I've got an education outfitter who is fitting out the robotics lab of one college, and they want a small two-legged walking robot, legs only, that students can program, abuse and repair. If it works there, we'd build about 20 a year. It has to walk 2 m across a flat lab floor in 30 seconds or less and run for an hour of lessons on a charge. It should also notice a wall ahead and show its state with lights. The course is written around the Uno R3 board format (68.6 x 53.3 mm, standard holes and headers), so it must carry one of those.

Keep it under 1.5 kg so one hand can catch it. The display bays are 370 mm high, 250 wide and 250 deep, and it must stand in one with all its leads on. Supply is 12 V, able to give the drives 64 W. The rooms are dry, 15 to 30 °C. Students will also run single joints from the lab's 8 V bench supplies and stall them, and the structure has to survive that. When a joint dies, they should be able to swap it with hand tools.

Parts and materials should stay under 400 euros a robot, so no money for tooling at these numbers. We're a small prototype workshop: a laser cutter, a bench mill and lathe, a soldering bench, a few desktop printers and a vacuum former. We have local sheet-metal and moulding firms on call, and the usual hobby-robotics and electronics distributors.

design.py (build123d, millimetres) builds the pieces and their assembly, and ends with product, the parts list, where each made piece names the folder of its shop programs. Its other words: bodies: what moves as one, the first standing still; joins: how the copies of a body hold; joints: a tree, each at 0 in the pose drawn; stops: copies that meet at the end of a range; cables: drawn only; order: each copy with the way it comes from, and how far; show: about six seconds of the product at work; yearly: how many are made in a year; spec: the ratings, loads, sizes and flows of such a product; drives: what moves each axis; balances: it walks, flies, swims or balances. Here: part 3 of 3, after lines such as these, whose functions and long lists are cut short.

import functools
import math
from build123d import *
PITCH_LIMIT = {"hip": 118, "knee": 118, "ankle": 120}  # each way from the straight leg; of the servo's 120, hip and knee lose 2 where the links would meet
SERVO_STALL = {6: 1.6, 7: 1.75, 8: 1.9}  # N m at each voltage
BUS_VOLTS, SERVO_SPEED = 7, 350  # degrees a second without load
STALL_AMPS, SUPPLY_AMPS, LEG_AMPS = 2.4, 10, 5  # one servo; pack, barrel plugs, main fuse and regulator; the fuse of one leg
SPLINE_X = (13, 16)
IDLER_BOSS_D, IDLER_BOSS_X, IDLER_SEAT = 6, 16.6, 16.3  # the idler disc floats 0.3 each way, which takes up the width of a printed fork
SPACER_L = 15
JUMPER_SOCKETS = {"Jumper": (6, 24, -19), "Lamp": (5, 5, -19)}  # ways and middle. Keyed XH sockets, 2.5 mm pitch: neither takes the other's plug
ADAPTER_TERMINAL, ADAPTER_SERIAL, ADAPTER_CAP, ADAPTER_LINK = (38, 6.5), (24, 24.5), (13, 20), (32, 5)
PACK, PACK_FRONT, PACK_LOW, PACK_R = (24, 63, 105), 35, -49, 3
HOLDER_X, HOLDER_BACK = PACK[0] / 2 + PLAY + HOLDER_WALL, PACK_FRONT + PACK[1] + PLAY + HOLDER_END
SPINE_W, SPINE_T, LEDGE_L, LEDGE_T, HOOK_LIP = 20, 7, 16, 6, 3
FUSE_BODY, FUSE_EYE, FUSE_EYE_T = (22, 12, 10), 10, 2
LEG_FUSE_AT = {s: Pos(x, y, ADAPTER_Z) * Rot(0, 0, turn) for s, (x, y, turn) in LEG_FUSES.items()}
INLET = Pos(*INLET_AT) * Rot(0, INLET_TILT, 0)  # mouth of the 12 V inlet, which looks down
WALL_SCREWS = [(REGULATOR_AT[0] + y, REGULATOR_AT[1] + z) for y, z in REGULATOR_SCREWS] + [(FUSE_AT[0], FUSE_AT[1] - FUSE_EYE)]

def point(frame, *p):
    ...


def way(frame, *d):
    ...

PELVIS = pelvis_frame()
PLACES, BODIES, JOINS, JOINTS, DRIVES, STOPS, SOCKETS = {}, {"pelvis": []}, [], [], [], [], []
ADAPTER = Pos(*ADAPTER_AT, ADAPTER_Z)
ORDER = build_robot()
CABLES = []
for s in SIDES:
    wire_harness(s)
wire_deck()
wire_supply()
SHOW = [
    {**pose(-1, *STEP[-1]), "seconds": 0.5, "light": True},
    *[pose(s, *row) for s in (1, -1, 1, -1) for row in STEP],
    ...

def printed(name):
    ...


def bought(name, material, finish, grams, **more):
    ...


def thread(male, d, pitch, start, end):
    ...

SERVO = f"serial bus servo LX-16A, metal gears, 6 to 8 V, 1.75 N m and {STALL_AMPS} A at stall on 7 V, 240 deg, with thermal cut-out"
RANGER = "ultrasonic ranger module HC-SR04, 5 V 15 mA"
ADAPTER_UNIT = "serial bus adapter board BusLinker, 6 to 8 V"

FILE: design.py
REGULATOR_UNIT = f"step-down regulator module, 4 to 30 V in, {SUPPLY_AMPS} A, current-limited, common minus, set to {BUS_VOLTS} V"
FUSE_UNIT = f"in-line fuse holder with screw eye and {SUPPLY_AMPS} A mini blade fuse, 32 V"
LEG_FUSE_UNIT = f"in-line fuse holder with screw eye and {LEG_AMPS} A mini blade fuse, 32 V"
RED_LAMP = "LED 5 mm red, 20 mA, with sleeved leads"

product = {
    "name": "Eight-servo walking biped",
    "yearly": 20,
    "pieces": {
        **{name: printed(name) for name in ("Pelvis", "Deck", "Hip bracket", "Leg segment", "Ankle yoke", "Left foot", "Right foot", "Battery holder", "Inlet cap", "Battery hook", "Adapter holder", "Ranger holder")},
        "Shield": {"folder": "shield", "material": "FR4", "finish": "#1d2433 plastic"},
        "Servo case": bought(SERVO, "PA6-GF30", "#232628 plastic", 48.5, threads=[thread(False, 3, 0.5, [IDLER_BOSS_X, 0, 0], [10, 0, 0])]),

        "Servo output": bought(SERVO, "steel", "steel", 5, threads=[thread(False, 3, 0.5, [-SPLINE_X[1], 0, 0], [-9.5, 0, 0])]),
        "Servo socket": bought(SERVO, "PA6", "white plastic", 0.5),
        "Servo lens": bought(SERVO, "PC", "#3a3cff plastic", 0.01),
        "Drive disc": bought("servo drive disc 20 mm, 25-tooth spline", "acetal (POM)", "black plastic", 1.6),
        "Idler disc": bought("servo idler disc 20 mm", "acetal (POM)", "black plastic", 1.5),
        "Disc screw": bought("washer-head screw M3x6", "steel", "zinc steel", 0.7, threads=[thread(True, 3, 0.5, [0, 0, 0], [0, 0, -6])]),
        "Servo plug": bought("plug of a three-wire servo lead, 2.5 mm pitch, keyed, 3 A", "PA6", "white plastic", 2),  # with some of its harness's wire
        "Cable clip": bought("self-adhesive cable clip 13 mm", "PA6", "#9a9c9c plastic", 0.7),
        "Bumper": bought("round rubber bumper 8.5 x 5.6, screw hole M2", "rubber", "black rubber", 0.3),
        "Controller": bought("microcontroller board Uno R3, 5 V 50 mA", "FR4", "#15181d plastic", 25),
        # Each connector is one solid with its contacts, whose springs are not drawn
        **{f"Header {n} way": bought(f"pin header 1x{n}, 2.54 mm pitch, straight", "PBT-GF30", "black plastic", round(0.06 * n, 2)) for n in (6, 8, 10)},
        **{f"{name} socket": bought(f"shrouded board header XH, {n} way, 2.5 mm pitch, keyed, 3 A", "PA6", "#4a5054 plastic", 0.5) for name, (n, *_) in JUMPER_SOCKETS.items()},
        **{f"{name} plug": bought(f"crimp plug XH, {n} way, 2.5 mm pitch, keyed, 3 A", "PA6", "#4a5054 plastic", 1) for name, (n, *_) in JUMPER_SOCKETS.items()},
        "Jumper housing": bought("jumper lead plug 1x4, 2.54 mm pitch, keyed by ribs", "PA6", "#4a5054 plastic", 3),  # with its wires
        "Serial housing": bought("jumper lead plug 1x4, 2.54 mm pitch, keyed by a blanked way", "PA6", "#4a5054 plastic", 3),
        "Shield jack": bought("DC barrel socket 5.5 x 2.1, for boards, 24 V 2.5 A", "PBT", "black plastic", 1.65),
        "Lamp leads": bought(RED_LAMP, "copper", "black rubber", 0.6),
        "Red lamp": bought(RED_LAMP, "epoxy", "#ff3a1c plastic", 0.3),
        "Clear lamp": {"bought": "LED 5", "finish": "clear"},
        "Ranger board": bought(RANGER, "FR4", "#1f6b8f plastic", 4),
        "Ranger barrel": bought(RANGER, "aluminium", "aluminium", 2, inside="#25282a plastic"),
        "Ranger mesh": bought(RANGER, "PA6", "black plastic", 0.1),
        "Ranger crystal": bought(RANGER, "steel", "chrome", 0.5),
        "Adapter board": bought(ADAPTER_UNIT, "FR4", "#e6e2d6 plastic", 8),
        "Adapter terminal": bought(ADAPTER_UNIT, "PA6", "#1f5fb4 plastic", 2),
        "Regulator board": bought(REGULATOR_UNIT, "FR4", "#20242c plastic", 40),
        "Regulator terminal": bought(REGULATOR_UNIT, "PA6", "#1f5fb4 plastic", 2),
        "Pack": bought(f"lithium-ion battery pack 3000 mAh, 12 V {SUPPLY_AMPS} A and 5 V 2 A, with rocker switch, protection and thermistor", "ABS", "#565a66 plastic", 190),
        "Power inlet": bought(f"DC barrel socket 5.5 x 2.1, in line, with ringed neck, 24 V {SUPPLY_AMPS} A", "PVC", "black plastic", 4),
        "Fuse holder": bought(FUSE_UNIT, "PVC", "black plastic", 4),
        "Fuse": bought(FUSE_UNIT, "PA6", "#c8241a plastic", 0.6),
        "Leg fuse holder": bought(LEG_FUSE_UNIT, "PVC", "black plastic", 4),
        "Leg fuse": bought(LEG_FUSE_UNIT, "PA6", "#c9a46a plastic", 0.6),
        "Angled plug": bought(f"DC barrel plug 5.5 x 2.1, angled, on its lead, {SUPPLY_AMPS} A", "PVC", "black plastic", 9),
        "Straight plug": bought(f"DC barrel plug 5.5 x 2.1, straight, on its lead, {SUPPLY_AMPS} A", "PVC", "black plastic", 8),
        "Logic plug": bought(f"DC barrel plug 5.5 x 2.1, straight, on an open-ended lead, {SUPPLY_AMPS} A", "PVC", "black plastic", 8),
        "Fork screw": bought("thread-forming screw for plastics 2.2 x 6, pan head, blunt end", "steel", "zinc steel", 0.3, threads=[thread(True, 2.2, -0.98, [0, 0, 0], [0, 0, -6])]),
        "Case screw": {"bought": "TAPPING 2.2x8"},
        "Post screw": {"bought": "TAPPING 2.2x13"},
        "Ranger screw": {"bought": "TAPPING 1.6x6", "finish": "blackened steel"},
        "Tray washer": bought("large nylon washer 2.7 x 8 x 0.8", "PA6", "black plastic", 0.04),
        "Rail screw": {"bought": "ISO7045 M2x16"},
        "Rail nut": {"bought": "ISO4032 M2", "finish": "brass"},
        "Lock spacer": bought("hexagon standoff M2 x 15, male-female, 3 across flats, nylon", "PA6", "black plastic", 0.13, threads=[thread(False, 2, 0.4, [0, 0, 0], [0, 0, 6])]),
        "M2 screw": {"bought": "ISO7045 M2x8"},
        "Insert": {"bought": "INSERT M2x4"},
        "M3 insert": {"bought": "INSERT M3x4"},
        "Holder screw": {"bought": "ISO7045 M3x10"},
        "Thumb screw": bought("knurled thumb screw M3 x 10, with collar, head 12 x 7.5", "stainless steel 303", "stainless steel", 3.7, threads=[thread(True, 3, 0.5, [0, 0, 0], [0, 0, -10])]),
        "Wave washer": {"bought": "DIN137 M3"},
        "Spacer": bought("hexagon standoff M3 x 15, female-female, 5.5 across flats, nylon", "PA6", "black plastic", 0.4, threads=[thread(False, 3, 0.5, [0, 0, 0], [0, 0, SPACER_L])]),
        "Spacer screw": {"bought": "ISO7045 M3x12"},
        "Shield screw": {"bought": "ISO7045 M3x8"},
        "Pivot screw": {"bought": "ISO4762 M4x40", "finish": "stainless steel"},
        "Pivot washer": {"bought": "ISO7089 M4"},
        "Pivot nut": {"bought": "ISO10511 M4"},
    },
    "bodies": BODIES,
    "joins": JOINS,
    "joints": JOINTS,
    "stops": STOPS,
    "drives": DRIVES,
    "balances": True,  # by its programmed gait alone, which shifts the weight at each step: it has no sensor for that
    "cables": CABLES,
    "order": ORDER,
    "show": SHOW,
    "spec": {"grams": 1500, "volts": 12, "watts": 64, "loads": [
        *[{"joint": f"left {name}", "newton_metres": max(SERVO_STALL.values())} for name in ("roll", *PITCH_LIMIT)],  # a stall on the 8 V bench supply
        {"on": "Battery hook-1", "newtons": 50, "way": way(PELVIS, 0, 0, -1), "at": point(PELVIS, 0, PACK_FRONT + PACK[1] - LEDGE_L / 2, PACK_LOW)},  # the pack pushed home
        {"on": "Battery holder-1", "newtons": 50, "way": way(PELVIS, 1, 0, 0), "at": point(PELVIS, -HOLDER_X, *WALL_SCREWS[-2])},  # a driver on the regulator
        *[{"on": "Power inlet-1", "newtons": 30, "way": way(PELVIS * INLET, 0, 0, e), "at": point(PELVIS * INLET, 0, 0, 0)} for e in (1, -1)],  # its plug, in and out
        {"on": "Adapter holder-1", "newtons": 30, "way": way(PELVIS, 0, 0, -1), "at": point(PELVIS * ADAPTER, *ADAPTER_TERMINAL, 0)},  # a driver on the terminal
        {"on": "Leg fuse holder-2", "newtons": 20, "way": way(PELVIS, 0, 0, -1), "at": point(PELVIS * LEG_FUSE_AT[-1], 0, 0, FUSE_BODY[2])},  # a fuse pushed home
    ]},
}
